The customer builds small radio-controlled aircraft and sells them from a catalogue to hobby shops and flying clubs. They want a ready-built one-cell quadcopter of the 75 mm class (75 mm between diagonally opposite motors). Its pilots fly by video goggles, in sports halls and outdoors in dry weather at 0 to 40 °C, clear of other people. They expect to sell 1,000 a year.

What it must do:
- Weigh no more than 32 g without its cell, and measure no more than 130 mm across the spinning propellers and 60 mm in height, aerial included.
- Fly for 0.08 h, just under five minutes, on a charge.
- Pull 0.4 N from any one rotor in a burst, and 2.5 times the take-off weight from all four together.
- Work with the pilots' 2.4 GHz handsets and 5.8 GHz analogue goggles out to 300 m.
- Let the pilot set the camera anywhere from 20 to 40° upward. People will press on the lens with a finger, so allow 10 N.

What it must fit:
- The pilots' own cells: 3.8 V, 450 mAh sticks of about 64 x 18 x 7 mm and 13 g, with a BT2.0 plug. Cells are changed by hand, and pilots like to shift them a little to trim the balance. In a hard climb the cell pulls down with 0.5 N and must stay put.
- The usual flight board hole pattern, 25.5 mm square, so that a dead board can be replaced.

Crashes are routine. A propeller must come off without tools, and one small screwdriver must open the rest.

The maker has filament, resin and powder printers, a small mill, a lathe, a laser cutter and soldering benches. Outside suppliers do moulding, casting, sheet metal, composite plate, turned parts and circuit boards, and the model trade sells motors, propellers, cameras and screws.

The designer's answer:

**What the weight allows**

I budget 28 g for the aircraft. With the 13 g cell it takes off at 41 g, or 0.40 N, so each rotor hovers at 0.1 N. The largest flight loads are 0.4 N up at one motor and 0.5 N down on the cell holder. Both are small, so crashes and handling will shape the pieces more than flight does.

**Open propellers or guards**

Guard rings would soften contact with walls. Four rings round 40 mm propellers, 10 mm high with a 0.8 mm wall, weigh about 4 g in nylon, which uses up the whole 32 g. The aircraft flies clear of people, so I leave the propellers open. Cells are changed by hand right beside them, though, so the controller is set to refuse to arm until it has seen the handset's arming switch off after the cell is plugged in. This must be tried before release.

The 75 mm wheelbase puts neighbouring motors 53 mm apart. Propellers of 40 mm leave 13 mm between discs and sweep 115 mm across the diagonal. Propellers of 50 mm would sweep 125 mm, still within the limit. But the canopy's nose comes to about 22 mm from the front motors' axes, and a 25 mm blade would strike it.

**Where the cell goes**

The cell is 18 mm wide and the gap between discs is 13 mm, so a lengthwise cell cannot lie at propeller height. On top, it would have to sit over the blades and take the camera's place. I hang it under the frame, against two rails, where it can slide fore and aft.

**Thrust, torque and current**

Each rotor is a bought size 1002 outrunner of 19,800 rpm/V, with a three-blade propeller pressed on its 1.5 mm shaft. At 3.8 V it runs free at 75,200 rpm, which leaves room for 55,000 rpm under load.

- **Peak power:** pulling 0.4 N through a 40 mm disc takes an ideal 4.6 W (T^1.5 / √(2ρA)). If a quarter of the electrical power reaches the air, that is 18 W, or 4.8 A. The motor's peak is 5 A.
- **Peak torque:** if half the shaft power reaches the air, 9.2 W at 5,760 rad/s needs 1.6 mN·m. The motor gives 0.48 mN·m per ampere, so 2.4 mN·m at its peak.
- **Hover:** the same sum at 0.1 N gives 2.4 A for four motors, or about 3 A with radios and camera.
- **All four together:** the battery plug bears 9 A steadily and 15 A at peak, so the controller caps the total at 15 A. With 1 A for the electronics, each motor has 3.5 A and pulls 0.4 x (3.5/5)^(2/3) = 0.315 N. Four pull 1.26 N, 3.1 times the budgeted weight.

Two small ball bearings carry each shaft, and a clip takes the thrust.

**A frame that guards its own wires**

A cut composite plate would be stiff and thin. It would still need separate posts for the board, rails for the cell and cover for the motor leads. A moulded frame needs a slide for each of the four wire windows. At 1,000 a year I sinter it in PA12 powder, lying flat, as one piece.

Each arm is a pair of ribs. They rise from a 2.2 mm pad to a 7.3 mm bridge and fall to 4 mm at the board posts. The leads lie between the ribs and pass through a 6.6 x 3.6 mm window, which lets the 5.5 x 3.2 mm motor plug through.

The flight load hardly matters: 0.4 N x 26.5 mm is shared by two waists. Each is about 3.8 x 4 mm beside its screw hole, with a section modulus of 10 mm³, which gives about 0.5 MPa. Powder bakes onto small deep holes, so the four in the posts and the two for the strap are cleared by drilling in a jig. Thread-forming 1.4 mm screws go into 1.15 mm pilots.

**Keeping rotor shake out of the gyro**

One FR4 board carries flight controller, speed controllers, receiver and video transmitter. It stands with its corners on four posts 18 mm from the centre, which is the 25.5 mm square pattern turned 45°. Bolted down hard, its gyro would feel every rotor.

At a quarter of the thrust the rotors turn at half speed, about 460 Hz. Soft silicone dampers should float the board at under 300 Hz sideways. Shake is reduced only above 1.41 times that, 424 Hz, so the margin is thin. Up and down, rubber is about three times as stiff, so the board may ride at up to 520 Hz, where a hover shakes it harder. Softer dampers or a gyro filter must cure this before release. The dampers' 2 mm bores clear the 1.4 mm screws, and the screws are run down until the dampers are 0.3 mm shorter.

**Canopy and camera**

The canopy covers the board and carries camera and aerial. A vacuum-formed shell would be light, but it has no bosses for the camera and its openings must all be trimmed. I mould it in an impact grade of PP, which bends before it breaks even near 0 °C, with a wall of about 1 mm. The mould opens 10° forward of upright so that the core clears the brows. Slides form the side and lens openings.

The camera swings from 15 to 45° in a printed PETG bracket. Its pivot is 5.2 mm behind the lens tip and 2.5 mm above the lens axis, so the tip moves only 3 mm over the whole range and stays in its opening.

A 10 N push along the lens, at its lower rim, acts 6.7 mm from the pivot and makes 67 N·mm. The two slot screws, 6 mm out, must hold about 5.5 N each. Tightened to 10 N·mm, an M1.4 screw clamps with about 36 N, and friction of 0.2 gives 7 N, less what the screws' nylon patches take of the torque and what the clamping loses as the PETG creeps.

**Holding a cell that must slide**

A rubber band would hold the cell but has to be stretched at each change. I use a moulded TPU strap with a springy saddle in its floor. The saddle stands 1.2 mm into the 7 mm cell space and presses the cell on the rails with an estimated 5 N, ten times its pull in a climb. The strap has no end stop, so the cell goes in from either end and can be shifted for trim.

**Aerial and wiring**

Stood upright at its present root, the video aerial would make the aircraft 63 mm tall. Leaning back at 41° above the horizontal, it brings the height to about 52 mm. A soft clip on the roof grips it, so that it can give in a crash.

The motor leads are twisted and plug in under the board. The battery lead runs under the frame. The camera lead is looped, so the canopy can rise 30 mm before it is unplugged.

**Assembly and service**

1. Motors go on the frame and are screwed from below.
2. The board with its dampers and the front screw follow, then the motor plugs and the strap.
3. Camera and bracket go into the canopy, the camera lead is plugged into the board, and three screws hold the canopy.
4. Clip, aerial and propellers come last.

To reach the board, the aerial's plug comes off through the side arch, the aerial is drawn out of its soft clip to clear the rear screw, and the three canopy screws come out. All screws have cross recesses.

**Check against the brief**

- **Wheelbase 75 mm:** met.
- **Span 130 mm, height 60 mm:** met, at 115 and about 52 mm.
- **Mass 32 g:** not shown yet. Motors of 10 g, a 4.6 g board, a 4.5 g frame and about 11 g of other pieces and leads make about 30 g, 2 g over my budget and too near the limit for an estimate. The first aircraft must be weighed, and the frame thinned if it is over.
- **0.08 h in the air:** to be tested. It allows 450 mAh / 0.08 h = 5.6 A on average, against about 3 A in a hover.
- **0.4 N from one rotor, 2.5 times the weight from four:** to be tested. With the efficiency assumed above, one rotor takes 4.8 of its 5 A, and four pull about 3 times the estimated weight.
- **300 m range:** to be tested. The video suits 5.8 GHz analogue goggles. The customer must still be asked which 2.4 GHz protocol the handsets use, as the receiver has to match.
- **Camera 20 to 40°:** met, at 15 to 45°. Near 45° the canopy may show in the corners of the picture.
- **10 N on the lens:** to be tested, for the bracket's strength and for pushes at an angle. A push along the lens isn't shown to hold either: the tightening torque must be set with the patches counted in, and the grip measured after warm storage.
- **Cell fit, hand change, trim, 0.5 N:** to be tested. The strap suits 18 x 7 mm cells and the lead ends in a BT2.0 plug, but the strap's grip rests on the estimated 5 N. A hard crash can throw the cell out, and a thinner cell sits looser.
- **25.5 mm board pattern:** met.
- **0 to 40 °C:** to be tested. The video amplifier may run some 60 K over the air in flight, and hotter when standing at the same power; at 40 °C that is 100 °C or more and can burn a finger. The controller is therefore set to hold the amplifier at its lowest power while the motors are disarmed, which may lose the picture from one that is down far off. No aircraft may be sold until the amplifier's heat has been measured from landing on.
- **Propellers without tools, one screwdriver:** to be tested for the propellers, whose pull-off of 30 N is an estimate. The screwdriver is met, as all heads have the same cross recess.
- **Crashes:** to be tested.

Two further weak spots remain. The motor plugs are rated at 1 A a pin, which little more than covers a hover, and bursts of up to 5 A exceed it. Their maker must approve such bursts, or the leads be soldered to the board, before any sale. The cell has no fuse of its own. A 15 A chip fuse beside the board's plus pad bears the battery plug's peak and should open on a dead short behind it; how fast it does so must be tested with a real cell. It does nothing for a short in the battery lead, or for a fault that draws less than its rating. There, pulling the plug is the only hard disconnect, so the lead needs a sleeve against chafing, which isn't in the model yet.

design.py (build123d, millimetres) builds the pieces and their assembly, and ends with product, the parts list, where each made piece names the folder of its shop programs. Its other words: bodies: what moves as one, the first standing still; joins: how the copies of a body hold; joints: a tree, each at 0 in the pose drawn; holds_by: the pair that keeps a setting, or hand, or load; stops: copies that meet at the end of a range; cables: drawn only; order: each copy with the way it comes from, and how far; show: about six seconds of the product at work; yearly: how many are made in a year; spec: the ratings, loads, sizes and flows of such a product; drives: what moves each axis; tools: tool points with their payload; balances: it walks, flies, swims or balances. Part 1 of 2:

FILE: design.py
"""Ductless 75 mm one-cell FPV quadcopter. The nose points to -y; +x is the aircraft's left."""

import functools
import math

from build123d import *


UP = (Align.CENTER, Align.CENTER, Align.MIN)
DOWN = (Align.CENTER, Align.CENTER, Align.MAX)
SIDES = (1, -1)

# Layout; heights count from the frame's underside
DECK = 8  # the frame's underside over the floor
WHEELBASE = 75
ARM = WHEELBASE / 2
POST_AT = 18  # whoop board pattern, 25.5 square, turned 45 degrees
PAD_TOP, POST_TOP, BRIDGE_TOP = 2.2, 4, 7.3
BOARD_Z, BOARD_T = 6.9, 1
RIM_Z = 9  # underside of the canopy
# Each rotor: its arm's direction, its sense from above (1: anticlockwise) and the angle of its first blade
ROTORS = {"front right": (225, 1, 96), "front left": (315, -1, 99), "rear left": (45, 1, 85), "rear right": (135, -1, 103)}

# Frame; an arm's sizes are (along it, across it)
WAIST = 19.7  # half width between two arms
WAIST_FILLET, FRAME_EDGE, RIB_EDGE, RIDGE_FILLET = 9, 0.4, 0.3, 2
PAD_R = 5.7
ARM_TAPER = 6.5  # degrees a side
WALL_UPRIGHT, WALL_LEAN = 1.9, 11  # the outer wall stands upright so far, then leans in
RIDGE = ((13.6, POST_TOP), (17, BRIDGE_TOP), (19, BRIDGE_TOP), (33, PAD_TOP))  # the ribs' top along the arm
BAY_SIDE, BAY_BRIDGE, BAY_FILLET = 17, 17, 4  # the open centre
SLOT_BOTTOM = (19.6, 5.6, 31.6, 4.2, 4.2, 3.4)  # root and its half width, end and its half width, their corner radii
SLOT_TOP = (18.2, 6.6, 31.8, 4.5, 3, 3.4)
WINDOW_W, WINDOW_Z, WINDOW_R = 6.6, (2.7, 6.3), 0.6  # the motor lead passes here, plug first
POST_D, SEAT_R, SEAT_FILLET = 3.3, 3.3, 1.5  # each post swells into the bay, so that the waist keeps its section at the hole
RAIL_X, RAIL_W, RAIL_H = 5.2, 2.4, 2.2  # the cell lies against these
ANCHOR_AT, ANCHOR_D = 12.7, 3.4  # the strap is screwed to a rib between rail and post
SPIGOT_D, SPIGOT_H = 2.8, 0.8  # two pass through each ear of the strap, and the screw's head seats on the inner one
SPIGOTS = [(s * x, 0) for x in (ANCHOR_AT, POST_AT) for s in SIDES]
MOTOR_PCD, MOTOR_SCREW = 6.6, 1.4  # micro motor mount, three M1.4 on 6.6
CLEAR_D = 1.6  # for 1.4 screws
PILOT_D = 1.15  # a 1.4 screw forms its own thread here, and the plastic locks it
RELIEF_D = 3.6  # round the shaft's clip
LEAD_IN = 0.2
SPARE_AT, SPARE_D = 4.1, 1.1

# Canopy; heights count from its rim. Each row is a section, from the nose over the crown to the tail:
# the ridge (y, z), then on the left side the shoulder, the brow, the cheek, the flare (x, y, z) and the foot (x, y).
CANOPY_ROWS = (
    ((-22.8, -1), (4.7, -19.9, -1), (5.9, -17.1, -1), (6.9, -15.7, -1), (7.7, -14.4, -1), (8.6, -13.1)),
    ((-21.6, 7.2), (5.4, -19.3, 5.5), (7, -16.8, 5.3), (7.4, -15.1, 3.3), (7.9, -13.7, 1.3), (8.9, -12.3)),
    ((-19.3, 13.8), (6.2, -18, 11), (8.4, -15.7, 10.2), (8.3, -13.7, 6.4), (8.6, -12.4, 2.6), (9.7, -10.9)),
    ((-16.3, 18.5), (7.3, -15.8, 15.5), (9.9, -13.5, 13.7), (9.6, -11.5, 8.4), (9.8, -10.1, 3.3), (11.7, -9)),
    ((-12.2, 20.5), (8.6, -12.5, 18.2), (11.2, -10.3, 15.6), (10.9, -8.6, 9.4), (11.6, -7.4, 3.7), (14.6, -6.7)),
    ((-6.9, 20.6), (9.8, -7.8, 18.9), (12.1, -5.9, 15.9), (12, -5, 9.8), (13.7, -4.4, 3.8), (17.6, -4.4)),
    ((-1, 19.7), (10.2, -2.1, 17.8), (11.8, -0.7, 15.1), (12.5, -0.9, 9.8), (15, -1.1, 3.9), (18.2, -1.7)),
    ((4.8, 17.5), (9.2, 4.2, 15.6), (10.3, 4.8, 13.6), (12.1, 3.6, 9), (14.3, 2.5, 3.9), (16.8, 1.4)),
    ((10.2, 13.6), (7.3, 10, 12.1), (8.3, 10.2, 11.1), (10.6, 8.2, 7.1), (12.1, 6.4, 3), (14.1, 4.6)),
    ((14.7, 7.5), (5, 14.7, 6.7), (5.9, 14.6, 6.4), (8.3, 12.3, 3.8), (9.5, 10, 1.4), (10.5, 7.8)),
    ((18.6, -1), (2.4, 18.1, -1), (3.2, 17.7, -1), (5.3, 15.5, -1), (6.8, 13.3, -1), (8, 11.1)),
)
DRAW = 10  # the mould opens so far forward of upright, and its core thus clears the brows
# The room inside: a wall of 0.9, which swells to 1.3 in the nose, where the melt enters, and to 1.9 at the brows' front corners
ROOM_ROWS = (
    ((-21.6, -1.5), (3.2, -19.6, -1.5), (4.6, -17.1, -1.5), (5.9, -15.1, -1.5), (6.8, -14.2, -1.5), (7.7, -12.6)),
    ((-20.4, 6.7), (4.1, -18.7, 5.3), (5.3, -16.8, 5.8), (6.5, -14.4, 2.6), (6.9, -13.6, 0.7), (8.2, -11.9)),
    ((-18.2, 13.2), (5.2, -17.1, 10.7), (6.3, -15.8, 11.2), (7.7, -12.6, 5.4), (7.8, -12.1, 1.6), (8.8, -10.5)),
    ((-15.5, 17.8), (6.5, -15.2, 15.1), (7.8, -13.5, 15), (9.3, -9.7, 7.3), (9.2, -9.5, 2.1), (10.4, -8.3)),
    ((-11.8, 19.5), (7.7, -12.2, 17.6), (9.7, -9.8, 16), (10.5, -7.1, 8.7), (11, -6.9, 2.9), (13.5, -6.2)),
    ((-6.8, 19.5), (8.9, -7.7, 18.2), (10.8, -5.6, 15.7), (11.3, -4.2, 9.3), (12.8, -4.2, 3.4), (16.7, -4.1)),
    ((-1.2, 18.7), (9.5, -2.3, 17), (10.6, -0.6, 14.7), (11.6, -0.9, 9.7), (13.9, -1.3, 3.9), (17.5, -1.8)),
    ((4.4, 16.6), (8.6, 3.7, 14.9), (9.4, 4.6, 13.1), (11, 3.6, 9.3), (13.1, 2, 4.5), (16.2, 1)),
    ((9.7, 12.8), (6.8, 9.4, 11.6), (7.2, 9.8, 10.8), (8.9, 8.3, 7.8), (10.6, 5.8, 4.2), (13.6, 4)),
    ((13.9, 7), (4.2, 14, 6.3), (4.4, 14.1, 6.1), (6.4, 12.8, 4.3), (8, 10.4, 2.9), (10.1, 7)),
    ((17.9, -1.5), (1.6, 17.4, -1.5), (1.8, 17.3, -1.5), (3.2, 16.7, -1.5), (5.3, 14.3, -1.5), (7.4, 10.1)),
)
BAND_HOLLOW = 0.07  # of the band's width, between shoulder and brow
CREASE = 0.075  # of the roof's fall: each half is so much flatter than one vault, and they meet in a ridge
ARCH_AT = (3.3, -2.4)  # the side arches fan out from here
ARCH = ((0, 5.4), (2.5, 7.1), (8, 8.7), (17, 10.2), (28, 11.2), (40, 11.8), (51, 11.9), (61, 11.2), (70, 9.2), (78, 6.1), (85, 3), (90, 0.6))  # angle, height
CURL_FROM, CURL_R = 13.4, 2.8  # the arch's foot curls into the side lug
LUG_D, LUG_T, LUG_EDGE, LUG_DRAFT = 6.4, 1.1, 0.35, DRAW + 1
LUGS = ((POST_AT, 0), (-POST_AT, 0), (0, POST_AT))
LUG_WEB = ((9, -10.6), (12.6, -2.2))  # a side lug's edges run on straight to these points
SCOOP_D, SCOOP_LEAN = 3.1, 7  # round the rear screw's head
LENS_OPENING = ((0, 20), (2.1, 19.7), (4, 18.6), (5, 16.6), (4.9, 14.2), (3.8, 12.1), (2, 10.9), (0, 10.6))  # its left half, across and up in LENS_PLANE
LENS_PLANE = Plane.XZ.rotated((DRAW / 2, 0, 0))
CHEEK_WINDOW = ((-6, 7), (-7.9, 10), (-11.6, 9.5), (-13.7, 5), (-12, 2), (-8, 2.4))  # (y, z)
SIDE_HOLE_AT, SIDE_HOLE_D = (-1.3, 12.4), 2.2
BROW_SLOT_AT, BROW_SLOT = (6.7, -10.8, 19.3), (1.5, 4.1)
CLIP_SLOT_AT, CLIP_SLOT = (2.8, 3.1, 17.6), (1.7, 4.4)
REAR_WINDOW, REAR_WINDOW_TIP, REAR_WINDOW_R = (5.2, 10.2, 13), 16.2, 1  # a front corner, and the tip's y
BOSS_AT, BOSS_D, BOSS_DEEP = (7.4, -6, 15.3), 3, 3.3  # for the camera bracket

# Propeller, a stock one of 40 mm with three blades; heights count from the hub's underside
PROP_D, HUB_D, HUB_FOOT_D, HUB_H, HUB_EDGE = 40, 6.5, 5.9, 5.4, 0.25
SHAFT_D, PROP_BORE, PROP_MOUTH = 1.5, 1.49, 0.9  # a ground core pin sizes the bore; above its mouth it grips the plain shaft with about 30 N
# radius, leading edge (y, z), trailing edge (y, z), thickness
BLADE = ((2, 1.6, 4.5, -1.4, 1.2, 1), (5, 3.1, 4.7, -1.4, 1.2, 0.85), (8, 4.8, 4.8, -1.1, 1.4, 0.7), (10.5, 6.1, 4.9, -0.9, 1.7, 0.6),
         (12.5, 6.3, 4.9, -0.9, 1.9, 0.55), (15, 5.4, 4.8, -1.5, 2.3, 0.5), (17.5, 4.1, 4.7, -2.2, 2.9, 0.45), (PROP_D / 2 - 0.2, 2.7, 4.6, -2.7, 3.4, 0.4))
CAMBER, BLADE_EDGE = 0.06, 0.2

# Motor, size 1002; heights count from its mounting face
BELL_D, BELL_Z, RING_T, SEAT_Z, SEAT_D = 13.5, (2.7, 5.4), 0.6, 7.1, 4.4
SPOKES, SPOKE_W, SPOKE_SWEEP, BELL_WINDOW_D = 7, 0.6, 12, 10.2
STATOR_D, STATOR_Z, TEETH, POLES = 10, (2.9, 4.9), 9, 12
YOKE_D, TOOTH_W, SHOE_T, SLOT_MOUTH = 5.7, 0.9, 0.4, 0.7
COIL_R, COIL_T, COIL_TURNS = (2.95, 4.45), 0.55, 4
AIR_GAP, MAGNET_ARC = 0.2, 25
BASE_T, LOBE_D, STEP_D, TUBE_D, TUBE_TOP = 1.8, 2.6, 5.3, 4.7, 5.2
TERMINAL_D, TERMINAL_T, TERMINAL_ARC = 10.4, 0.4, 70  # the leads' solder board
BEARING_D, BEARING_B, INNER_RING_D = 4, 1.2, 2.3  # 681X
SHAFT_Z, GROOVE_D, CLIP_D, CLIP_T, THRUST_T = (-1, 11.5), 1.2, 3, 0.3, 0.2

# Flight board; it lies with its corners on the posts
BOARD_HOLE = 3
BOARD_SIDE = ((19.6, 2.4), (11.3, 7.7))  # each side runs through these, and is hollow between them and their mirror image
SOCKET_AT, SOCKET_TURN = (13.3, 4.75), -32.5  # a motor socket's middle pin, and its row's direction
SOCKET_PITCH, SOCKET_SIZE, SOCKET_FACE, PIN_HOLE = 1.25, (5.5, 3.2, 4.2), 1.15, 0.5  # PicoBlade 53047, three pins
PLUG_FLANGE, PLUG_GRIP = 0.8, 0.04  # PicoBlade 51021 is 5.5 x 3.2 x 4 over its flange; a plug is wider than its socket by the grip
BATTERY_PADS, BATTERY_HOLE = ((7.5, 8.7), (5.5, 11.3)), 1.6  # plus, minus
LEAD_SOCKET_AT, LEAD_SOCKET_TURN = (-7.1, -8.9), 135  # for the camera's lead
AERIAL_PAD, WIRE_HOLE = (6, -11.3), 0.6  # the receiver's wire
UFL_AT = (0, 12.8)  # U.FL socket
FUSE_AT, FUSE_SIZE = (7.5, 5), (1.6, 3.2, 0.6)  # chip fuse 1206, beside the plus pad and lower than the canopy's rim
DAMPER_D = 4.2
DAMPER_BORE, DAMPER_SQUEEZE = 2, 0.3  # it stands clear of the screw, which is run down until it is so much shorter

# Camera and bracket; the camera's sizes count from its pivot, looking along -y
# The pivot lies level with the lens's tip and close behind it, so that the tip stays in its opening, and the view clear, at every tilt
PIVOT_AT, TILT, TILT_RANGE = (-10.8, 21.8), 30, (15, 45)  # (y, z)
LENS_UP, LENS_TIP, LENS_D, GLASS_D = -2.5, -5.2, 8.4, 3.2
CASE_W, CASE_R, CASE_Y, COLLAR, CAMERA_H, CAMERA_TAP = 11, 2.5, (-1.3, 5.3), 1.1, 14, 2.4
LENS_THREAD, LENS_DEEP = 7, 4  # M7 x 0.35 lens mount
SENSOR_BOARD_T, CAMERA_SOCKET_UP = 0.9, 1.5
CAMERA_PLUG, CAMERA_PITCH, SUR_H, SUR_FLOOR = (3.8, 1.5, 2.2), 0.8, 2, 0.3  # JST SUR with three pins, and its socket
STOP_AT = (3.4, -5)  # a second screw on each side runs in an arc of the bracket, behind the cheek window
BRACKET_T, CHEEK_T, CHEEK_R, BRACKET_BAR = 1.2, 1.2, 2, (2.9, 4.9)  # the cross bar lies so far behind the bosses
EAR_R, EAR_T, EAR_WEB = 1.8, 2.2, 3.6  # each cheek hangs on a thick ear under its boss, whose web runs so far forward

# Antenna clip; its sizes count from the front edge of its top face
CLIP_AT, CLIP_SLOPE = (2.6, 31.1), 29.5  # (y, z)
CLIP_HEAD, CLIP_STEM, CLIP_RING_AT, CLIP_RING_D = (7.2, 4.2, 3.8), (4, 2.2), 14.2, 5.4
CLIP_ARCH, CLIP_PORCH = 2.5, (5.4, 1.2)  # the arch's crown; width and length of its wider front
CLIP_DRAFT, ROOF_RISE = 0.1, 5  # the roof nears the top face by so many degrees
LEG_T, LEG_L, BARB, BARB_AT = 1.5, 6.4, 0.7, 4.5
CLIP_BORE, CLIP_COLLAR = 1.85, (3.8, 1)  # the closed ring stretches over the stub; width and depth of a collar under it

# Video antenna; lengths count from the clip's top face
ANTENNA_RISE, STUB_D, STUB_L = 41, 2, 3.6
ANTENNA = ((1.4, 2), (1.4, 4.9), (2.1, 5.3), (2.25, 5.9), (2.25, 16), (2, 17), (1.35, 18), (1.35, 20.7))  # radius, length
WHIP_D, WHIP_END = 0.9, 30.8

# Cell holder, for a one-cell 450 mAh stick of 18 x 7
CELL_W, CELL_T = 18, 7
STRAP_W, STRAP_T, STRAP_R = 6.6, 1, 1.6
STRAP_TAPER, STRAP_DRAFT = 0.2, 0.1  # the loop narrows toward its floor, across and along the cell
MOUTH, THROAT, LIP_T = 1, 2.6, 0.5  # each mouth is so much wider a side than the throat, and the floor thins to a lip there
BEAD_H, CREST, SADDLE, SADDLE_R = 1.2, 1.6, (14, 15), 4  # the cell rides up a saddle, which presses it against the rails with about 5 N

# Battery plug, BT2.0 with its lead turned back
PLUG_AT, PLUG_TURN, PLUG_ROLL = (-9.8, 35.4, -1.5), 27, 12  # the middle of its back
PLUG_LEAD = 3.1  # where the wires leave
PLUG_BACK, PLUG_BARREL, PLUG_OFFSET, PLUG_PITCH = (9, 3.4, 3.8), (5.4, 7.2, 3.1), -1.2, 2.6

HEAD_D, HEAD_H = 2.7, 0.9  # pan heads of the stack
SMALL_HEAD_D, SMALL_HEAD_H = 2.4, 0.6  # wafer heads of motors and camera
WASHER_HEAD_D = 4.2  # on the front damper and the strap
# The stack's screws end 1 short of the frame's underside, and the motor screws 0.5 short of the coils
SCREW_LENGTHS = {"Side screw": 9, "Rear screw": 9, "Front screw": 8, "Strap screw": 3, "Motor screw": 4, "Camera screw": 3, "Bracket screw": 5}

# A motor's leads; sizes are along the arm, across it toward the side post, and up
PHASE_D, TWISTS, TWIST_STEPS = 0.8, 2.25, 18
TWIST_RUN = ((33.6, 0, 3.4), (31, 0, 3.4), (26, 0, 3.2), (20.5, 0, 4.5), (17.6, 0, 4.8))
LOOP_LEGS, LOOP_Z = ((12.8, -0.5), (13.6, 0.1), (14.4, -0.5)), 1.5  # where each wire dips, to come up under its pin
# The other leads' ways
BATTERY_WAYS = (((8, 10.5, 1.7), (10.3, 12.8, -0.6), (11, 15.8, -1.6), (8.8, 20.5, -2.1), (4.3, 25.5, -1.8), (-1.2, 28.6, -1.4)),
                ((8.4, 13, 0.6), (9.2, 14.1, -0.6), (8.4, 18.7, -3.2), (7.1, 20.1, -3.4), (4, 22.6, -3.4), (0.6, 25.2, -3.3), (-2.6, 28, -3.1)))
# The camera lead's middle wire; its loop lets the canopy rise 30
CAMERA_WAY = ((1.3, 0.6, 17.8), (4, 3.2, 18.8), (2.5, 6, 21.2), (-2.5, 7, 20.6), (-5.6, 5.8, 17.4), (-6.2, 2.7, 14.6), (-6.6, -0.4, 13.2), (-7.6, -3, 14.4),
              (-8.6, -5.2, 16.3), (-8.7, -7.7, 15.8), (-7.7, -8.8, 13.2))
COAX_WAY = ((8.2, 18.2), (5.6, 15.6), (5.1, 12.6), (6.6, 10.2))  # (y, z)
AERIAL_WAY = ((7.4, -8.5, 12.5), (8.5, -3, 15), (7, 3, 19), (5, 8, 19.5), (3.6, 12, 16))  # a quarter wave at 2.4 GHz

CELL_VOLTS, CHARGED_VOLTS, CELL_KG = 3.8, 4.35, 0.013
RPM, NM_PER_A = 55000, 0.00048
RATED_A, PEAK_A = 9 / len(ROTORS), 5  # a motor's share of what the battery plug bears for good, and its own most
THRUST = 0.4  # newtons from one rotor at its peak; a hover takes a quarter of it


def mirrored(points):
    """A closed run of points from its half at +x, which starts and ends on the middle."""
    return [*points, *((-x, *rest) for x, *rest in points[-2:0:-1])]


def frame_plan(inset=0):
    """The frame's outline from above, drawn in by inset."""
    taper, waist, pad = math.radians(ARM_TAPER), WAIST - inset, PAD_R - inset
    with BuildSketch() as arm:
        touch = (ARM + pad * math.sin(taper), pad * math.cos(taper))
        root = (0, touch[1] + touch[0] * math.tan(taper))
        with BuildLine():
            Polyline(touch, root, (0, -root[1]), (touch[0], -touch[1]))
            ThreePointArc((touch[0], -touch[1]), (ARM + pad, 0), touch)
        make_face()
    with BuildSketch() as plan:
        Rectangle(2 * waist, 2 * waist)
        with PolarLocations(0, 4, 45):
            add(arm.sketch)
        fillet([v for v in plan.vertices() if math.hypot(v.X, v.Y) < ARM - PAD_R], WAIST_FILLET + inset)
    return plan.sketch


def slot_outline(root, root_w, end, end_w, root_r, end_r):
    with BuildSketch() as slot:
        Polygon((root, -root_w), (end, -end_w), (end, end_w), (root, root_w), align=None)
        fillet(slot.vertices().group_by(Axis.X)[0], root_r)
        fillet([v for v in slot.vertices() if abs(v.X - end) < 1e-6], end_r)
    return slot.sketch


def make_frame():
    top = BRIDGE_TOP + 0.2
    slot = [Pos(0, 0, z) * slot_outline(*sizes) for z, sizes in ((0, SLOT_BOTTOM), (top, SLOT_TOP))]
    leaning = [Pos(0, 0, z) * frame_plan((z - WALL_UPRIGHT) * math.tan(math.radians(WALL_LEAN))) for z in (WALL_UPRIGHT, top)]
    with BuildPart() as sky:  # what lies over one arm's ribs
        with BuildSketch(Plane.XZ) as profile:
            Polygon((0, POST_TOP), *RIDGE, (WHEELBASE, PAD_TOP), (WHEELBASE, 2 * top), (0, 2 * top), align=None)
            fillet([v for v in profile.vertices() if 0 < v.X < RIDGE[-1][0] - 1], RIDGE_FILLET)
        extrude(amount=WHEELBASE, both=True)
        with BuildSketch():
            Polygon((0, 0), (WHEELBASE, -WHEELBASE), (WHEELBASE, WHEELBASE), align=None)
        extrude(amount=2 * top, mode=Mode.INTERSECT)
    with BuildPart() as ways:  # one arm's slot and the window in its bridge
        loft(slot, ruled=True)
        with BuildSketch(Plane.YZ.offset(BAY_BRIDGE - 1)):
            with Locations((0, sum(WINDOW_Z) / 2)):
                RectangleRounded(WINDOW_W, WINDOW_Z[1] - WINDOW_Z[0], WINDOW_R)
        extrude(amount=6)
    with BuildPart() as frame:
        extrude(frame_plan(), WALL_UPRIGHT)
        fillet(frame.edges().group_by(Axis.Z)[0], FRAME_EDGE)
        loft(leaning, ruled=True)
        with PolarLocations(0, 4, 45):
            add(sky.part, mode=Mode.SUBTRACT)
            add(ways.part, mode=Mode.SUBTRACT)
        with BuildSketch() as bay:
            Rectangle(2 * BAY_SIDE, 2 * BAY_SIDE)
            Rectangle(2 * BAY_BRIDGE, 2 * BAY_BRIDGE, rotation=45, mode=Mode.INTERSECT)
            fillet(bay.vertices(), BAY_FILLET)
            with PolarLocations(POST_AT, 4):
                Circle(SEAT_R, mode=Mode.SUBTRACT)
            fillet([v for v in bay.vertices() if min(abs(v.X), abs(v.Y)) < SEAT_R], SEAT_FILLET)
        extrude(amount=top, mode=Mode.SUBTRACT)
        upper = [edge for face in frame.faces() if face.normal_at().Z > 0.5 and not PAD_TOP + 0.1 < face.center().Z < WINDOW_Z[0] + WINDOW_R for edge in face.edges()]
        fillet([edge for edge in upper if upper.count(edge) == 1], RIB_EDGE)
        with PolarLocations(POST_AT, 4):
            Cylinder(POST_D / 2, POST_TOP, align=UP)
        with GridLocations(2 * RAIL_X, 0, 2, 1):
            Box(RAIL_W, 2 * POST_AT, RAIL_H, align=UP)
        with PolarLocations((RAIL_X + POST_AT) / 2, 2):
            Box(POST_AT - RAIL_X, RAIL_W, RAIL_H, align=UP)
        with PolarLocations(ANCHOR_AT, 2):
            Cylinder(ANCHOR_D / 2, RAIL_H, align=UP)
        with Locations(*SPIGOTS):
            Cylinder(SPIGOT_D / 2, SPIGOT_H, align=DOWN)
        with Locations((0, 0, POST_TOP)), PolarLocations(POST_AT, 4):
            CounterSinkHole(PILOT_D / 2, PILOT_D / 2 + LEAD_IN, POST_TOP + SPIGOT_H, 90)
        with Locations(*(Plane((s * ANCHOR_AT, 0, -SPIGOT_H), z_dir=(0, 0, -1)) for s in SIDES)):
            CounterSinkHole(PILOT_D / 2, PILOT_D / 2 + LEAD_IN, RAIL_H + SPIGOT_H, 90)
        for d, places in pad_holes():
            with Locations((0, 0, 2 * PAD_TOP)), Locations(*places):
                Hole(d / 2, 2 * PAD_TOP)
    return frame.part


def polar(r, angle, at=(0, 0)):
    return (at[0] + r * math.cos(math.radians(angle)), at[1] + r * math.sin(math.radians(angle)))


def tangent_point(point, centre, r, way):
    """Where a line from point touches a circle; way 1 passes it anticlockwise."""
    dx, dy = point[0] - centre[0], point[1] - centre[1]
    return polar(r, math.degrees(math.atan2(dy, dx) + way * math.acos(r / math.hypot(dx, dy))), centre)


def pad_holes():
    """Diameter and places of each kind of hole in the motor pads."""
    kinds = ((RELIEF_D, 0, [0]), (CLEAR_D, MOTOR_PCD / 2, (0, 120, 240)), (SPARE_D, SPARE_AT, (45, -45)))
    return [(d, [polar(r, arm + a, polar(ARM, arm)) for arm, _, _ in ROTORS.values() for a in angles]) for d, r, angles in kinds]


@functools.cache
def canopy_body(depth=0):
    """The solid under the canopy's outside (depth 0), under its inside (1), or between them."""
    table = lambda rows: [[Vector(0, *row[0]), *map(Vector, row[1:5]), Vector(*row[5], rows[0][0][1])] for row in rows]
    grid = [[p + (q - p) * depth for p, q in zip(*pair)] for pair in zip(table(CANOPY_ROWS), table(ROOM_ROWS))]
    rails = [Edge.make_spline(list(rail), parameters=list(range(len(grid)))).geom_adaptor() for rail in zip(*grid)]
    flip, steps, sections = lambda p: Vector(-p.X, p.Y, p.Z), 2 * (len(grid) - 1), []
    for k in range(steps + 1):
        ridge, shoulder, brow, *side = (Vector(rail.Value(k / 2)) for rail in rails)
        band = brow - shoulder
        out = band.cross(Vector(rails[1].DN(k / 2, 1))).normalized()
        hollow = out * band.length * BAND_HOLLOW * math.sin(math.pi * k / steps) * (1 - depth)
        fall = Vector(0, shoulder.Y, shoulder.Z) - ridge
        roof = ridge + Vector(shoulder.X / 2, 0, 0) + fall * (0.25 + CREASE * math.sin(math.pi * k / steps) ** 2 * (1 - depth))
        runs = [[ridge, roof, shoulder], [shoulder, (shoulder + brow) / 2 - hollow, brow], [brow, *side]]
        runs = [*runs, [side[-1], flip(side[-1])], *([flip(p) for p in run[::-1]] for run in runs[::-1])]
        sections.append(Wire([Edge.make_spline(run, parameters=list(range(len(run)))) for run in runs]))
    return Solid.make_loft(sections)


@functools.cache
def canopy_arch(side):
    """What the arch takes out of one side."""
    sections = []
    for angle, height in ARCH:
        near, far = (polar(r, angle, ARCH_AT) for r in (4, 24))
        sections.append(Wire.make_polygon([(*near, -3), (*far, -3), (*far, height), (*near, height)]))
    with BuildPart() as arch:
        add(Solid.make_loft(sections))
        with BuildSketch(Plane.YZ.offset(CURL_FROM)):
            with Locations((ARCH_AT[1] - 1, -4)):
                Rectangle(CURL_R + 0.8, CURL_R + LUG_T + 3.7, align=(Align.MIN, Align.MIN))
            with Locations((ARCH_AT[1] + CURL_R - 0.02, LUG_T + CURL_R - 0.1)):
                Circle(CURL_R, mode=Mode.SUBTRACT)
        extrude(amount=20, mode=Mode.SUBTRACT)
    return arch.part if side > 0 else arch.part.mirror(Plane.YZ)


def flared(points, plane, start, length, flare=1.5):
    """A plug through points that widens along the plane's normal."""
    middle = sum(map(Vector, points), Vector()) / len(points)
    grown = lambda by: [Vector(p) + (Vector(p) - middle).normalized() * by for p in points]
    rings = [Wire([Edge.make_spline(grown(d * math.tan(math.radians(flare))), periodic=True, parameters=list(range(len(points) + 1)))]) for d in (0, length)]
    return Solid.make_loft([plane.offset(start + d) * ring for d, ring in zip((0, length), rings)], ruled=True)


@functools.cache
def canopy_windows(reach=30):
    """The openings that face sideways and forward: left, right and lens."""
    hole = [polar(SIDE_HOLE_D / 2, a, SIDE_HOLE_AT) for a in range(0, 360, 45)]
    left = [flared(CHEEK_WINDOW, Plane.YZ, 5, reach), flared(hole, Plane.YZ, 9.6, reach)]
    return left, [plug.mirror(Plane.YZ) for plug in left], [flared(mirrored(LENS_OPENING), LENS_PLANE, 12, reach, DRAW / 2 + 1.5)]


def drawn_at(x, y, z):
    """A place in the canopy, with its z along the mould's pull."""
    return Pos(x, y, z) * Rot(DRAW, 0, 0)


def rear_window(z):
    """Its outline at that height; the front edge leans with the pull."""
    x, y, at = REAR_WINDOW
    front = y + (at - z) * math.tan(math.radians(DRAW + 1))
    half = x * (REAR_WINDOW_TIP - front) / (REAR_WINDOW_TIP - y)
    with BuildSketch(Plane.XY.offset(z)) as window:
        Polygon((-half, front), (half, front), (0, REAR_WINDOW_TIP), align=None)
        fillet(window.vertices(), REAR_WINDOW_R)
    return window.sketch


@functools.cache
def canopy_vents():
    """The openings that face up: brow slots, clip slots, rear window and the scoop of the rear screw."""
    window = [rear_window(z) for z in (LUG_T + 1, REAR_WINDOW[2] + 4)]
    scoop = [Pos(0, POST_AT - up * math.tan(math.radians(SCOOP_LEAN)) / 2, LUG_T + up) * Circle(SCOOP_D / 2 + up * math.tan(math.radians(SCOOP_LEAN)) / 2) for up in (0, 6)]
    with BuildPart() as vents:
        for (x, y, z), size in ((BROW_SLOT_AT, BROW_SLOT), (CLIP_SLOT_AT, CLIP_SLOT)):
            with BuildSketch(*(drawn_at(s * x, y, z) for s in SIDES)):
                RectangleRounded(*size, 0.3)
            extrude(amount=3, both=True)
        loft(window, ruled=True)
        loft(scoop, ruled=True)
    return vents.part


def lug_pins():
    """The screw holes, which widen downward."""
    return [Pos(*at) * Cone(CLEAR_D / 2 + LUG_T * math.tan(math.radians(LUG_DRAFT)), CLEAR_D / 2, LUG_T, align=UP) for at in LUGS]


@functools.cache
def canopy_lugs():
    with BuildPart() as lugs:
        with BuildSketch():
            with BuildLine():
                front, back = (tangent_point(end, LUGS[0], LUG_D / 2, way) for end, way in zip(LUG_WEB, SIDES))
                Polyline(front, *LUG_WEB, back)
                ThreePointArc(back, (POST_AT + LUG_D / 2, 0), front)
            make_face()
        extrude(amount=LUG_T)
        draft([face for face in lugs.faces() if abs(face.normal_at().Z) < 0.5], Plane.XY, LUG_DRAFT)
        mirror(about=Plane.YZ)
        with Locations(LUGS[2]):
            Cone(LUG_D / 2, LUG_D / 2 - LUG_T * math.tan(math.radians(LUG_DRAFT)), LUG_T, align=UP)
        fillet(lugs.edges().group_by(Axis.Z)[-1], LUG_EDGE)
    return lugs.part


@functools.cache
def canopy_room():
    with BuildPart() as bosses:
        with Locations(*(drawn_at(s * BOSS_AT[0], *BOSS_AT[1:]) for s in SIDES)):
            Cone(BOSS_D / 2, BOSS_D / 2 + 0.1, 6, align=UP)
            Cylinder(PILOT_D / 2, BOSS_DEEP, align=UP, mode=Mode.SUBTRACT)
        with Locations(drawn_at(0, POST_AT + 0.5, -2)):  # the wall behind the scoop
            Cone(SCOOP_D / 2 + 0.75, SCOOP_D / 2 + 0.95, 10, align=UP)
    return canopy_body(1) - bosses.part


@functools.cache
def make_canopy():
    vents, pins = canopy_vents(), lug_pins()
    with BuildPart() as canopy:
        add(canopy_body())
        split(bisect_by=Plane.XY, keep=Keep.TOP)
        add([canopy_arch(side) for side in SIDES], mode=Mode.SUBTRACT)
        add(canopy_lugs())
        add(canopy_room(), mode=Mode.SUBTRACT)
        add([plug for plugs in canopy_windows() for plug in plugs], mode=Mode.SUBTRACT)
        add(vents, mode=Mode.SUBTRACT)
        add(pins, mode=Mode.SUBTRACT)
    return canopy.part


def blade_line(row, hand, t, lift=0):
    """The point at t along a blade's mean line, from its leading edge, or so far above it, square to the chord."""
    x, y0, z0, y1, z1, _ = row
    chord = math.hypot(y1 - y0, z1 - z0)
    return Vector(x, hand * (y0 + (y1 - y0) * t), z0 + (z1 - z0) * t + CAMBER * (y0 - y1) * 4 * t * (1 - t) + lift * chord / (y0 - y1))


def blade_section(row, hand):
    shape = ((0, 0), (0.12, 0.75), (0.35, 1), (0.72, 0.8), (1, 0))  # along the chord, and the share of the thickness there
    faces = [[blade_line(row, hand, t, way * (BLADE_EDGE + (row[5] - BLADE_EDGE) * full) / 2) for t, full in shape] for way in SIDES]
    spans = [t for t, _ in shape]
    return Wire([Edge.make_spline(faces[0], parameters=spans), Edge.make_line(faces[0][-1], faces[1][-1]),
                 Edge.make_spline(faces[1], parameters=spans), Edge.make_line(faces[1][0], faces[0][0])])


@functools.cache
def propeller(hand):
    blade = Solid.make_loft([blade_section(row, hand) for row in BLADE])
    with BuildPart() as prop:
        with BuildSketch(Plane.XZ):
            Polygon((PROP_BORE / 2, PROP_MOUTH), (PROP_BORE / 2 + 0.2, 0), (HUB_FOOT_D / 2, 0), (HUB_D / 2, HUB_H - HUB_EDGE), (HUB_D / 2 - HUB_EDGE, HUB_H),
                    (PROP_BORE / 2 + 0.2, HUB_H), (PROP_BORE / 2, HUB_H - 0.2), align=None)
        revolve(axis=Axis.Z)
        with PolarLocations(0, 3):
            add(blade)
    return prop.part


def make_propeller_ccw():
    return propeller(1)


def make_propeller_cw():
    return propeller(-1)


def ring(outer, inner, z0, z1):
    with BuildPart() as part:
        with BuildSketch(Plane.XY.offset(z0)):
            Circle(outer / 2)
            Circle(inner / 2, mode=Mode.SUBTRACT)
        extrude(amount=z1 - z0)
    return part.part


def make_motor_base():
    with BuildPart() as base:
        with BuildSketch() as plate:
            Circle(TUBE_D / 2 + 0.6)
            with PolarLocations(MOTOR_PCD / 4, 3):
                SlotCenterToCenter(MOTOR_PCD / 2, LOBE_D)
            fillet([v for v in plate.vertices() if math.hypot(v.X, v.Y) < MOTOR_PCD / 2], 0.8)
        extrude(amount=BASE_T)
        Cylinder(STEP_D / 2, STATOR_Z[0], align=UP)
        Cylinder(TUBE_D / 2, TUBE_TOP, align=UP)
        Cylinder(BEARING_D / 2 - 0.4, TUBE_TOP, align=UP, mode=Mode.SUBTRACT)
        with Locations((0, 0, 0), (0, 0, TUBE_TOP - BEARING_B)):
            Cylinder(BEARING_D / 2, BEARING_B, align=UP, mode=Mode.SUBTRACT)
        with PolarLocations(MOTOR_PCD / 2, 3):
            Cylinder(MOTOR_SCREW / 2, BASE_T + 0.2, align=UP, mode=Mode.SUBTRACT)
    return base.part


def make_motor_stator():
    with BuildPart() as stator:
        with BuildSketch(Plane.XY.offset(STATOR_Z[0])):
            Circle(STATOR_D / 2)
            Circle(STATOR_D / 2 - SHOE_T, mode=Mode.SUBTRACT)
            with PolarLocations(STATOR_D / 2, TEETH, 180 / TEETH):
                Rectangle(4 * SHOE_T, SLOT_MOUTH, mode=Mode.SUBTRACT)
            with PolarLocations(STATOR_D / 4, TEETH):
                Rectangle(STATOR_D / 2 - SHOE_T, TOOTH_W)
            Circle(YOKE_D / 2)
            Circle(TUBE_D / 2, mode=Mode.SUBTRACT)
        extrude(amount=STATOR_Z[1] - STATOR_Z[0])
    return stator.part


def make_motor_winding():
    """Nine coils, joined under the stack."""
    stack, middle, turns = STATOR_Z[1] - STATOR_Z[0], sum(STATOR_Z) / 2, []
    for k in range(2 * COIL_TURNS + 1):
        build = COIL_T - (0 if k % 2 else 0.15)
        at = Plane.YZ.offset(COIL_R[0] + (COIL_R[1] - COIL_R[0]) * k / (2 * COIL_TURNS))
        turns.append(at * Pos(0, middle) * RectangleRounded(TOOTH_W + 2 * build, stack + 2 * build, build + 0.2))
    with BuildPart() as coil:
        loft(turns, ruled=True)
        with Locations((0, 0, middle)):
            Box(2 * STATOR_D, TOOTH_W, stack, mode=Mode.SUBTRACT)
    with BuildPart() as winding:
        add(ring(2 * COIL_R[0] + 0.8, 2 * COIL_R[0] + 0.2, STATOR_Z[0] - 0.35, STATOR_Z[0] - 0.1))
        with PolarLocations(0, TEETH):
            add(coil.part)
    return winding.part


def make_motor_terminal():
    with BuildPart() as terminal:
        with BuildSketch(Plane.XZ.rotated((0, 0, 180 - TERMINAL_ARC / 2))):
            with Locations((STEP_D / 2, BASE_T)):
                Rectangle((TERMINAL_D - STEP_D) / 2, TERMINAL_T, align=(Align.MIN, Align.MIN))
        revolve(axis=Axis.Z, revolution_arc=TERMINAL_ARC)
    return terminal.part


def make_motor_bearing():
    return ring(BEARING_D, INNER_RING_D + 0.04, 0, BEARING_B)


def make_motor_inner_ring():
    return ring(INNER_RING_D, SHAFT_D, 0, BEARING_B)


def make_motor_shaft():
    with BuildPart() as shaft:
        with Locations((0, 0, SHAFT_Z[0])):
            Cylinder(SHAFT_D / 2, SHAFT_Z[1] - SHAFT_Z[0], align=UP)
        chamfer(shaft.edges().filter_by(GeomType.CIRCLE), 0.15)
        add(ring(2 * SHAFT_D, GROOVE_D, -THRUST_T - CLIP_T, -THRUST_T), mode=Mode.SUBTRACT)
    return shaft.part


def make_motor_washer():
    return ring(INNER_RING_D, SHAFT_D, -THRUST_T, 0)


def make_motor_clip():
    with BuildPart() as clip:
        add(ring(CLIP_D, GROOVE_D, -THRUST_T - CLIP_T, -THRUST_T))
        with BuildSketch():
            Polygon((0, -0.4), (CLIP_D, -1.2), (CLIP_D, 1.2), (0, 0.4), align=None)
        extrude(amount=-1, mode=Mode.SUBTRACT)
    return clip.part


def make_motor_flux_ring():
    with BuildPart() as flux:
        add(ring(BELL_D, BELL_D - 2 * RING_T, *BELL_Z))
        chamfer(flux.edges().group_by(Axis.Z)[0].sort_by(SortBy.RADIUS)[-1], 0.15)
    return flux.part


def make_motor_magnet():
    with BuildPart() as magnet:
        with BuildSketch(Plane.XZ):
            with Locations((STATOR_D / 2 + AIR_GAP, BELL_Z[0] + 0.1)):
                Rectangle(BELL_D / 2 - RING_T - STATOR_D / 2 - AIR_GAP, BELL_Z[1] - BELL_Z[0] - 0.3, align=(Align.MIN, Align.MIN))
        revolve(axis=Axis.Z, revolution_arc=MAGNET_ARC)
    return magnet.part


def make_motor_bell():
    rim, window, low = BELL_D / 2, BELL_WINDOW_D / 2, BELL_Z[1]
    with BuildPart() as spoke:
        with BuildSketch(Plane.XZ):
            Polygon((SEAT_D / 2 - 0.5, low + 0.6), (window - 0.1, low + 0.3), (rim - 0.35, low + 0.05), (rim - 0.35, low + 0.4), (window - 0.3, low + 1.3), (SEAT_D / 2 - 0.5, low + 1.5), align=None)
        extrude(amount=SPOKE_W / 2, both=True)
    swept = spoke.part.rotate(Axis((window, 0, 0), (0, 0, 1)), SPOKE_SWEEP)
    with BuildPart() as bell:
        with BuildSketch(Plane.XZ):
            Polygon((window, low - 0.2), (rim - RING_T, low - 0.2), (rim - RING_T, low), (rim - 0.1, low), (rim - 0.3, low + 0.25), (window, low + 0.55), align=None)
            Polygon((SHAFT_D / 2, TUBE_TOP), (INNER_RING_D / 2, TUBE_TOP), (INNER_RING_D / 2, TUBE_TOP + 0.4), (SEAT_D / 2, low + 0.5), (SEAT_D / 2, SEAT_Z), (SHAFT_D / 2, SEAT_Z), align=None)
        revolve(axis=Axis.Z)
        with PolarLocations(0, SPOKES):
            add(swept)
    return bell.part


def board_outline():
    """Corners round the dampers, and hollow sides between them."""
    (x0, y0), (x1, y1) = BOARD_SIDE
    centre = (POST_AT + 0.1, 0)
    tip = centre[0] + math.hypot(x0 - centre[0], y0)
    with BuildSketch() as outline:
        with BuildLine():
            for turn in range(0, 360, 90):
                at = lambda x, y: Vector(x, y).rotate(Axis.Z, turn)
                ThreePointArc(at(x0, -y0), at(tip, 0), at(x0, y0))
                Line(at(x0, y0), at(x1, y1))
                TangentArc(at(x1, y1), at(y1, x1), tangent=at(x1 - x0, y1 - y0))
                Line(at(y1, x1), at(y0, x0))
        make_face()
    return outline.sketch


def socket_place(sx, sy):
    """The middle pin of the motor socket in that quarter, and how far it is turned: its own +y looks out over the board's edge."""
    outward = math.degrees(math.atan2(sy * math.cos(math.radians(SOCKET_TURN)), -sx * math.sin(math.radians(SOCKET_TURN))))
    return (sx * SOCKET_AT[0], sy * SOCKET_AT[1]), outward - 90


QUARTERS = {name: tuple(round(math.copysign(1, v)) for v in polar(1, arm)) for name, (arm, _, _) in ROTORS.items()}


def socket_pins(sx, sy):
    at, turn = socket_place(sx, sy)
    return [polar(k * SOCKET_PITCH, turn, at) for k in (-1, 0, 1)]


def make_flight_board():
    with BuildPart() as board:
        extrude(board_outline(), BOARD_T)
        with PolarLocations(POST_AT, 4):
            Hole(BOARD_HOLE / 2)
        for places, d in (([p for q in QUARTERS.values() for p in socket_pins(*q)], PIN_HOLE), (BATTERY_PADS, BATTERY_HOLE), ([AERIAL_PAD], WIRE_HOLE)):
            with Locations(*places):
                Hole(d / 2)
    return board.part


def make_motor_socket():
    """Hangs under the board, mouth down; its pins stand up through it."""
    wide, deep, high = SOCKET_SIZE
    with BuildPart() as socket:
        with Locations((0, SOCKET_FACE - deep / 2)):
            Box(wide, deep, high, align=DOWN)
        with Locations((0, SOCKET_FACE - deep / 2, -1)):
            Box(wide - 1, deep - 1, high, align=DOWN, mode=Mode.SUBTRACT)
        with Locations((0, SOCKET_FACE)):
            Box(1.1, 0.5, high, align=DOWN, mode=Mode.SUBTRACT)
            with GridLocations(2 * SOCKET_PITCH, 0, 2, 1):
                Box(0.6, 0.6, 0.5, align=DOWN, mode=Mode.SUBTRACT)
        with Locations((0, SOCKET_FACE - deep + 0.5, -1)):  # keyway
            Box(1, 0.5, high, align=DOWN, mode=Mode.SUBTRACT)
        with GridLocations(SOCKET_PITCH, 0, 3, 1):
            Cylinder(PIN_HOLE / 2 - 0.04, BOARD_T + 0.7, align=UP)
    return socket.part


def make_motor_plug():
    wide, deep, high = SOCKET_SIZE
    with BuildPart() as plug:
        with Locations((0, SOCKET_FACE - deep / 2, -1)):
            Box(wide - 1 + PLUG_GRIP, deep - 1, high - 1, align=DOWN)
        with Locations((0, SOCKET_FACE - deep / 2, -high)):
            Box(wide, deep, PLUG_FLANGE, align=DOWN)
        with Locations((0, SOCKET_FACE - deep + 0.5, -1)):  # key
            Box(0.9, 0.4, high - 1, align=DOWN)
        with Locations((0, 0, -high - PLUG_FLANGE)):
            with GridLocations(SOCKET_PITCH, 0, 3, 1):
                Cylinder(0.45, 1, align=UP, mode=Mode.SUBTRACT)
    return plug.part


def make_fuse():
    with BuildPart() as fuse:
        Box(*FUSE_SIZE, align=UP)
    return fuse.part


def make_antenna_socket():
    with BuildPart() as socket:
        Box(2.6, 2.6, 0.35, align=UP)
        Cylinder(1, 1.25, align=UP)
    return socket.part

def make_antenna_plug():
    """Stands on its socket; the cable leaves along +y."""
    with BuildPart() as plug:
        with Locations((0, 0, 0.45)):
            Cylinder(1.2, 1.6, align=UP)
        with Locations((0, 1.9, 1.4)):
            Box(1.5, 2.2, 1.3)
        Cylinder(1, 1.25, align=UP, mode=Mode.SUBTRACT)
    return plug.part


def make_damper():
    """A ball under the board and a bead over it, which shear sideways: the board floats at under 300 Hz, and a hover's rotors turn at 460."""
    bore, waist, flange, under, top = DAMPER_BORE / 2, BOARD_HOLE / 2, DAMPER_D / 2, BOARD_Z - POST_TOP, RIM_Z - POST_TOP + DAMPER_SQUEEZE
    with BuildPart() as damper:
        with BuildSketch(Plane.XZ) as section:
            Polygon((bore, 0), (flange, 0), (flange, under), (waist, under), (waist, under + BOARD_T), (flange, under + BOARD_T), (flange, top), (bore, top), align=None)
            for z, r in ((0, 0.7), (under, 0.35), (under + BOARD_T, 0.35), (top, 0.8)):
                fillet([v for v in section.vertices() if abs(v.X - flange) + abs(v.Y - z) < 1e-6], r)
        revolve(axis=Axis.Z)
    return damper.part


def screw(length, head_d, head_h):
    """1.4 mm, with a cross recess; the shank points down from the head's underside."""
    with BuildPart() as part:
        Cylinder(head_d / 2, head_h, align=UP)
        fillet(part.edges().group_by(Axis.Z)[-1], head_h * 0.55)
        Cylinder(MOTOR_SCREW / 2, length, align=DOWN)
        chamfer(part.edges().group_by(Axis.Z)[0], 0.2)
        for plane in (Plane.XZ, Plane.YZ):
            with BuildSketch(plane):
                Polygon((-0.25, head_h - 0.8), (0.25, head_h - 0.8), (0.85, head_h), (-0.85, head_h), align=None)
            extrude(amount=0.18, both=True, mode=Mode.SUBTRACT)
    return part.part


def make_side_screw():
    return screw(SCREW_LENGTHS["Side screw"], HEAD_D, HEAD_H)


def make_rear_screw():
    return screw(SCREW_LENGTHS["Rear screw"], HEAD_D, HEAD_H)


def make_front_screw():
    return screw(SCREW_LENGTHS["Front screw"], WASHER_HEAD_D, HEAD_H)


def make_strap_screw():
    return screw(SCREW_LENGTHS["Strap screw"], WASHER_HEAD_D, HEAD_H)


def make_motor_screw():
    return screw(SCREW_LENGTHS["Motor screw"], SMALL_HEAD_D, SMALL_HEAD_H)


def make_camera_screw():
    return screw(SCREW_LENGTHS["Camera screw"], SMALL_HEAD_D, SMALL_HEAD_H)


def make_bracket_screw():
    return screw(SCREW_LENGTHS["Bracket screw"], SMALL_HEAD_D, SMALL_HEAD_H)


ALONG_LENS = Plane((0, 0, LENS_UP), x_dir=(1, 0, 0), z_dir=(0, -1, 0))
CAMERA_SOCKET = Plane((0, CASE_Y[1] + SENSOR_BOARD_T, CAMERA_SOCKET_UP), x_dir=(1, 0, 0), z_dir=(0, 1, 0))


def make_camera_socket():
    with BuildPart() as socket:
        Box(*(size + 0.8 for size in CAMERA_PLUG[:2]), SUR_H, align=UP)
        with Locations((0, 0, SUR_FLOOR)):
            Box(*CAMERA_PLUG, align=UP, mode=Mode.SUBTRACT)
    return socket.part


def make_camera():
    """Case, sensor board and lead socket, with two threaded inserts on each side."""
    socket = make_camera_socket()
    with BuildPart() as camera:
        with BuildSketch(ALONG_LENS.offset(-CASE_Y[1])):
            RectangleRounded(CASE_W, CASE_W, CASE_R)
        extrude(amount=CASE_Y[1] - CASE_Y[0])
        with BuildSketch(ALONG_LENS.offset(-CASE_Y[0])):
            Circle(LENS_D / 2 + 0.4)
        extrude(amount=COLLAR)
        with Locations(ALONG_LENS.offset(COLLAR - CASE_Y[0])):
            Hole(LENS_THREAD / 2, LENS_DEEP + 0.6)
        with BuildSketch(ALONG_LENS.offset(-CASE_Y[1])):
            RectangleRounded(CASE_W - 0.2, CAMERA_H, 1)
        extrude(amount=-SENSOR_BOARD_T)
        with Locations(CAMERA_SOCKET):
            add(socket)
        for side in SIDES:
            with Locations(*(Plane((side * CASE_W / 2, *at), z_dir=(side, 0, 0)) for at in ((0, 0), STOP_AT))):
                Hole(MOTOR_SCREW / 2, CAMERA_TAP)
    return camera.part


def make_camera_plug():
    with BuildPart() as plug:
        Box(CAMERA_PLUG[0] + PLUG_GRIP, *CAMERA_PLUG[1:], align=UP)
        with Locations((0, 0, CAMERA_PLUG[2])):
            with GridLocations(CAMERA_PITCH, 0, 3, 1):
                Hole(WIRE_HOLE / 2, 0.8)
    return plug.part


def make_camera_lens():
    back, tip, barrel = CASE_Y[0] - COLLAR, LENS_TIP, LENS_D / 2
    with BuildPart() as lens:
        with BuildSketch(Plane.XY.offset(LENS_UP)):
            with BuildLine():
                Polyline((0, tip), (0, back + LENS_DEEP), (LENS_THREAD / 2, back + LENS_DEEP), (LENS_THREAD / 2, back), (barrel, back), (barrel, tip + 1.2), (barrel - 0.3, tip + 0.9),
                         (barrel - 0.7, tip + 0.9), (barrel - 0.8, tip + 1.1), (GLASS_D / 2 + 0.9, tip + 0.7), (GLASS_D / 2 + 0.6, tip + 0.1), (GLASS_D / 2, tip + 0.1), (GLASS_D / 2, tip + 0.45))
                TangentArc((0, tip), (GLASS_D / 2, tip + 0.45), tangent=(1, 0))
            make_face()
        revolve(axis=Axis((0, 0, LENS_UP), (0, 1, 0)))
    return lens.part


def bracket_pivot():
    """The camera's pivot (y, z) in the bracket's own sizes."""
    return tuple((drawn_at(0, *BOSS_AT[1:]).inverse() * Pos(0, PIVOT_AT[0], PIVOT_AT[1] - RIM_Z)).position)[1:]


def make_camera_bracket():
    """A yoke; its top face, z = 0, lies against the canopy's bosses, which stand at y = 0."""
    inner, pivot = CASE_W / 2, bracket_pivot()
    front, root = pivot[0] - CHEEK_R, -SMALL_HEAD_D / 2 - 0.5
    stop_r, play = math.hypot(*STOP_AT), math.degrees((CLEAR_D - MOTOR_SCREW) / 2 / math.hypot(*STOP_AT))
    steepest = math.degrees(math.atan2(STOP_AT[1], STOP_AT[0])) - TILT_RANGE[1] - DRAW
    toe, low = polar(stop_r, steepest, pivot)[0] - CHEEK_R, pivot[1] - stop_r - CHEEK_R
    with BuildPart() as bracket:
        with BuildSketch() as plate:
            with Locations((0, front)):
                Rectangle(2 * (inner + CHEEK_T), BRACKET_BAR[1] - front, align=(Align.CENTER, Align.MIN))
            with Locations((0, 0)):
                Rectangle(2 * (inner + 2.2), BRACKET_BAR[1], align=(Align.CENTER, Align.MIN))
            fillet(plate.vertices().group_by(Axis.Y)[-1], 2.5)
            with Locations((0, BRACKET_BAR[0])):
                Rectangle(2 * inner, BRACKET_BAR[0] - front + 1, align=(Align.CENTER, Align.MAX), mode=Mode.SUBTRACT)
            fillet([v for v in plate.vertices() if abs(v.Y - BRACKET_BAR[0]) < 1e-6], 0.4)
        extrude(amount=-BRACKET_T)
        with BuildSketch():
            boss, tip = (BOSS_AT[0], 0), (inner + CHEEK_T, -EAR_WEB)
            Polygon((inner, 0), (inner, -EAR_WEB), tip, tangent_point(tip, boss, EAR_R, 1), boss, align=None)
            with Locations(boss):
                Circle(EAR_R)
            mirror(about=Plane.YZ)
        extrude(amount=-EAR_T)
        with GridLocations(2 * BOSS_AT[0], 0, 2, 1):
            Hole(CLEAR_D / 2, EAR_T)
        for x in (inner, -inner - CHEEK_T):
            with BuildSketch(Plane.YZ.offset(x)) as cheek:
                Polygon((front, 0), (front, pivot[1]), (toe, low + 1.5 * CHEEK_R), (toe, low), (root, low), (root, 0), align=None)
                fillet(cheek.vertices().group_by(Axis.Y)[0], CHEEK_R + 0.3)
                with BuildLine() as track:
                    CenterArc(pivot, stop_r, steepest + play, TILT_RANGE[1] - TILT_RANGE[0] - 2 * play)
                SlotArc(track.line.edge(), CLEAR_D, mode=Mode.SUBTRACT)
            extrude(amount=CHEEK_T)
        with Locations(Plane.YZ.offset(inner + CHEEK_T)), Locations(pivot):
            Hole(CLEAR_D / 2, 2 * (inner + CHEEK_T))
    return bracket.part


ANTENNA_TILT = ANTENNA_RISE + CLIP_SLOPE - 90  # from the clip's normal


def make_antenna_clip():
    """Its top face is z = 0, and its stem runs along +y. The roof is pinched between the arch's feet and the barbs."""
    wide, long, foot = CLIP_HEAD
    with BuildPart() as clip:
        with BuildSketch(Plane.XZ):  # the head, arched over the roof, and its two barbed legs
            side, leg = wide / 2, wide / 2 - LEG_T
            with BuildLine():
                Polyline((leg, -foot), (leg + CLIP_DRAFT, -LEG_L), (side - 0.2, -LEG_L), (side + BARB, -BARB_AT - 0.4), (side + BARB, -BARB_AT),
                         (side, -BARB_AT), (side - CLIP_DRAFT, 0), (0, 0))
                mirror(about=Plane.YZ)
                ThreePointArc((leg, -foot), (0, -CLIP_ARCH), (-leg, -foot))
            make_face()
        extrude(amount=2 * long, dir=(0, *polar(1, ROOF_RISE)))
        with BuildSketch(Plane.XZ):
            half = CLIP_PORCH[0] / 2
            with BuildLine():
                Polyline((half, -foot), (half + CLIP_DRAFT, -LEG_L), (-half - CLIP_DRAFT, -LEG_L), (-half, -foot))
                ThreePointArc((half, -foot), (0, 0.15 - CLIP_ARCH), (-half, -foot))
            make_face()
        extrude(amount=-CLIP_PORCH[1], mode=Mode.SUBTRACT)
        with BuildSketch(Plane.YZ):  # the legs' front slopes with the slots
            Polygon((0, 0), (CLIP_DRAFT, -foot), (1.3, -LEG_L), (long - 2 * CLIP_DRAFT, -LEG_L), (long, 0), align=None)
        extrude(amount=wide, both=True, mode=Mode.INTERSECT)
        with BuildSketch() as plan:
            with Locations((0, long / 2)):
                Rectangle(CLIP_STEM[0], CLIP_RING_AT - long / 2, align=(Align.CENTER, Align.MIN))
            with Locations((0, CLIP_RING_AT)):
                Circle(CLIP_RING_D / 2)
            fillet([v for v in plan.vertices() if long < v.Y < CLIP_RING_AT], 1.5)
        extrude(amount=-CLIP_STEM[1])
        with Locations((0, CLIP_RING_AT)):
            with Locations((0, CLIP_STEM[1] * math.tan(math.radians(ANTENNA_TILT)), -CLIP_STEM[1])):
                Cone(CLIP_COLLAR[0] / 2 - 0.2, CLIP_COLLAR[0] / 2, CLIP_COLLAR[1], align=DOWN)
            Cone(CLIP_BORE / 2 + 0.25, CLIP_RING_D / 2 - 1, 0.4, align=DOWN, mode=Mode.SUBTRACT)
            with Locations(Rot(ANTENNA_TILT, 0, 0)):
                Cylinder(CLIP_BORE / 2, 10, mode=Mode.SUBTRACT)
    return clip.part


def make_antenna():
    with BuildPart() as antenna:
        with BuildSketch(Plane.XZ) as section:
            Polygon((0, -STUB_L), (STUB_D / 2 - 0.3, -STUB_L), (STUB_D / 2, 0.5 - STUB_L), (STUB_D / 2, ANTENNA[0][1]), *ANTENNA, (0, ANTENNA[-1][1]), align=None)
            fillet([v for v in section.vertices() if ANTENNA[1][1] + 0.1 < v.Y < ANTENNA[-1][1] - 0.1], 0.7)
        revolve(axis=Axis.Z)
    return antenna.part


def make_antenna_whip():
    with BuildPart() as whip:
        with Locations((0, 0, ANTENNA[-1][1])):
            Cylinder(WHIP_D / 2, WHIP_END - ANTENNA[-1][1], align=UP)
        fillet(whip.edges().group_by(Axis.Z)[-1], 0.2)
    return whip.part


def strap_section(y, wider, floor):
    """The loop and its ears, cut across at y."""
    inner, outer, low = CELL_W / 2 + wider, CELL_W / 2 + wider + STRAP_T, -CELL_T - STRAP_T
    corners = {(outer - STRAP_TAPER, low): STRAP_R + STRAP_T, (outer, -STRAP_T): 0.6, (inner, 0): 0.6 + STRAP_T, (inner - STRAP_TAPER, low + floor): STRAP_R + STRAP_T - floor}
    with BuildSketch(Plane.XZ.offset(-y)) as section:
        heel, armpit, shoulder, instep = corners
        Polygon(*mirrored([(0, low), heel, armpit, (POST_AT, -STRAP_T), (POST_AT, 0), shoulder, instep, (0, low + floor)]), align=None)
        for (x, z), r in corners.items():
            fillet([v for v in section.vertices() if abs(abs(v.X) - x) + abs(v.Y - z) < 1e-6], r)
    return section.sketch


def strap_saddle(inset):
    """A ramp up and down along the loop's floor, or the hollow under it."""
    low, crest, (wide, long) = -CELL_T - STRAP_T, BEAD_H - CELL_T - inset, SADDLE
    with BuildPart() as saddle:
        with BuildSketch(Plane.YZ) as ramp:
            Polygon(*mirrored([(0, low - 2), (long / 2, low - 2), (long / 2, low + LIP_T - inset), (CREST / 2, crest), (0, crest)]), align=None)
            fillet([v for v in ramp.vertices().group_by(Axis.Y)[-1] if abs(v.X) > 0.1], 3)
        extrude(amount=wide, both=True)
        with BuildSketch(Plane.XY.offset(low)):
            RectangleRounded(wide - 2 * inset, long - 2 * inset, SADDLE_R - inset)
        extrude(amount=CELL_T, mode=Mode.INTERSECT)
    return saddle.part


def make_cell_holder():
    """A strap under the frame; the cell slides in along y, from either end."""
    half, saddle, hollow = STRAP_W / 2, strap_saddle(0), strap_saddle(STRAP_T + 0.2)
    sections = [strap_section(*sizes) for sizes in ((-half, MOUTH, LIP_T), (-THROAT / 2, 0, STRAP_T), (THROAT / 2, 0, STRAP_T), (half, MOUTH, LIP_T))]
    with BuildPart() as holder:
        loft(sections, ruled=True)
        extrude(strap_side(), POST_AT, both=True, mode=Mode.INTERSECT)
        add(saddle)
        add(hollow, mode=Mode.SUBTRACT)
        with GridLocations(2 * POST_AT, 0, 2, 1):
            Cylinder(half, STRAP_T, align=DOWN)
        with Locations(*SPIGOTS):
            Hole(SPIGOT_D / 2)
    return holder.part


def strap_side():
    """The strap's outline from the side."""
    half, low = STRAP_W / 2, -CELL_T - STRAP_T
    with BuildSketch(Plane.YZ) as side:
        Polygon(*mirrored([(0, low), (half - STRAP_DRAFT, low), (half, -STRAP_T), (half, 0), (0, 0)]), align=None)
    return side.sketch


def make_battery_plug():
    """Its back is y = 0; mouth and lead both point to -y."""
    with BuildPart() as plug:
        with BuildSketch(Plane.XZ):
            RectangleRounded(PLUG_BACK[0], PLUG_BACK[2], 0.7)
        extrude(amount=PLUG_BACK[1])
        chamfer(plug.edges().group_by(Axis.Y)[-1], 0.3)
        with BuildSketch(Plane.XZ.offset(PLUG_BACK[1])) as barrel:
            with Locations((PLUG_OFFSET, 0)):
                Rectangle(PLUG_BARREL[0], PLUG_BARREL[2])
            chamfer(barrel.vertices().group_by(Axis.Y)[0], 0.8)  # the key
        extrude(amount=PLUG_BARREL[1])
        mouth = Plane.XZ.offset(PLUG_BACK[1] + PLUG_BARREL[1])
        with BuildSketch(mouth):
            with Locations((PLUG_OFFSET, 0.1)):
                RectangleRounded(PLUG_BARREL[0] - 1, PLUG_BARREL[2] - 1.2, 0.7)
                with GridLocations(PLUG_PITCH, 0, 2, 1):
                    Circle(0.5, mode=Mode.SUBTRACT)
        extrude(amount=-4.5, mode=Mode.SUBTRACT)
    return plug.part
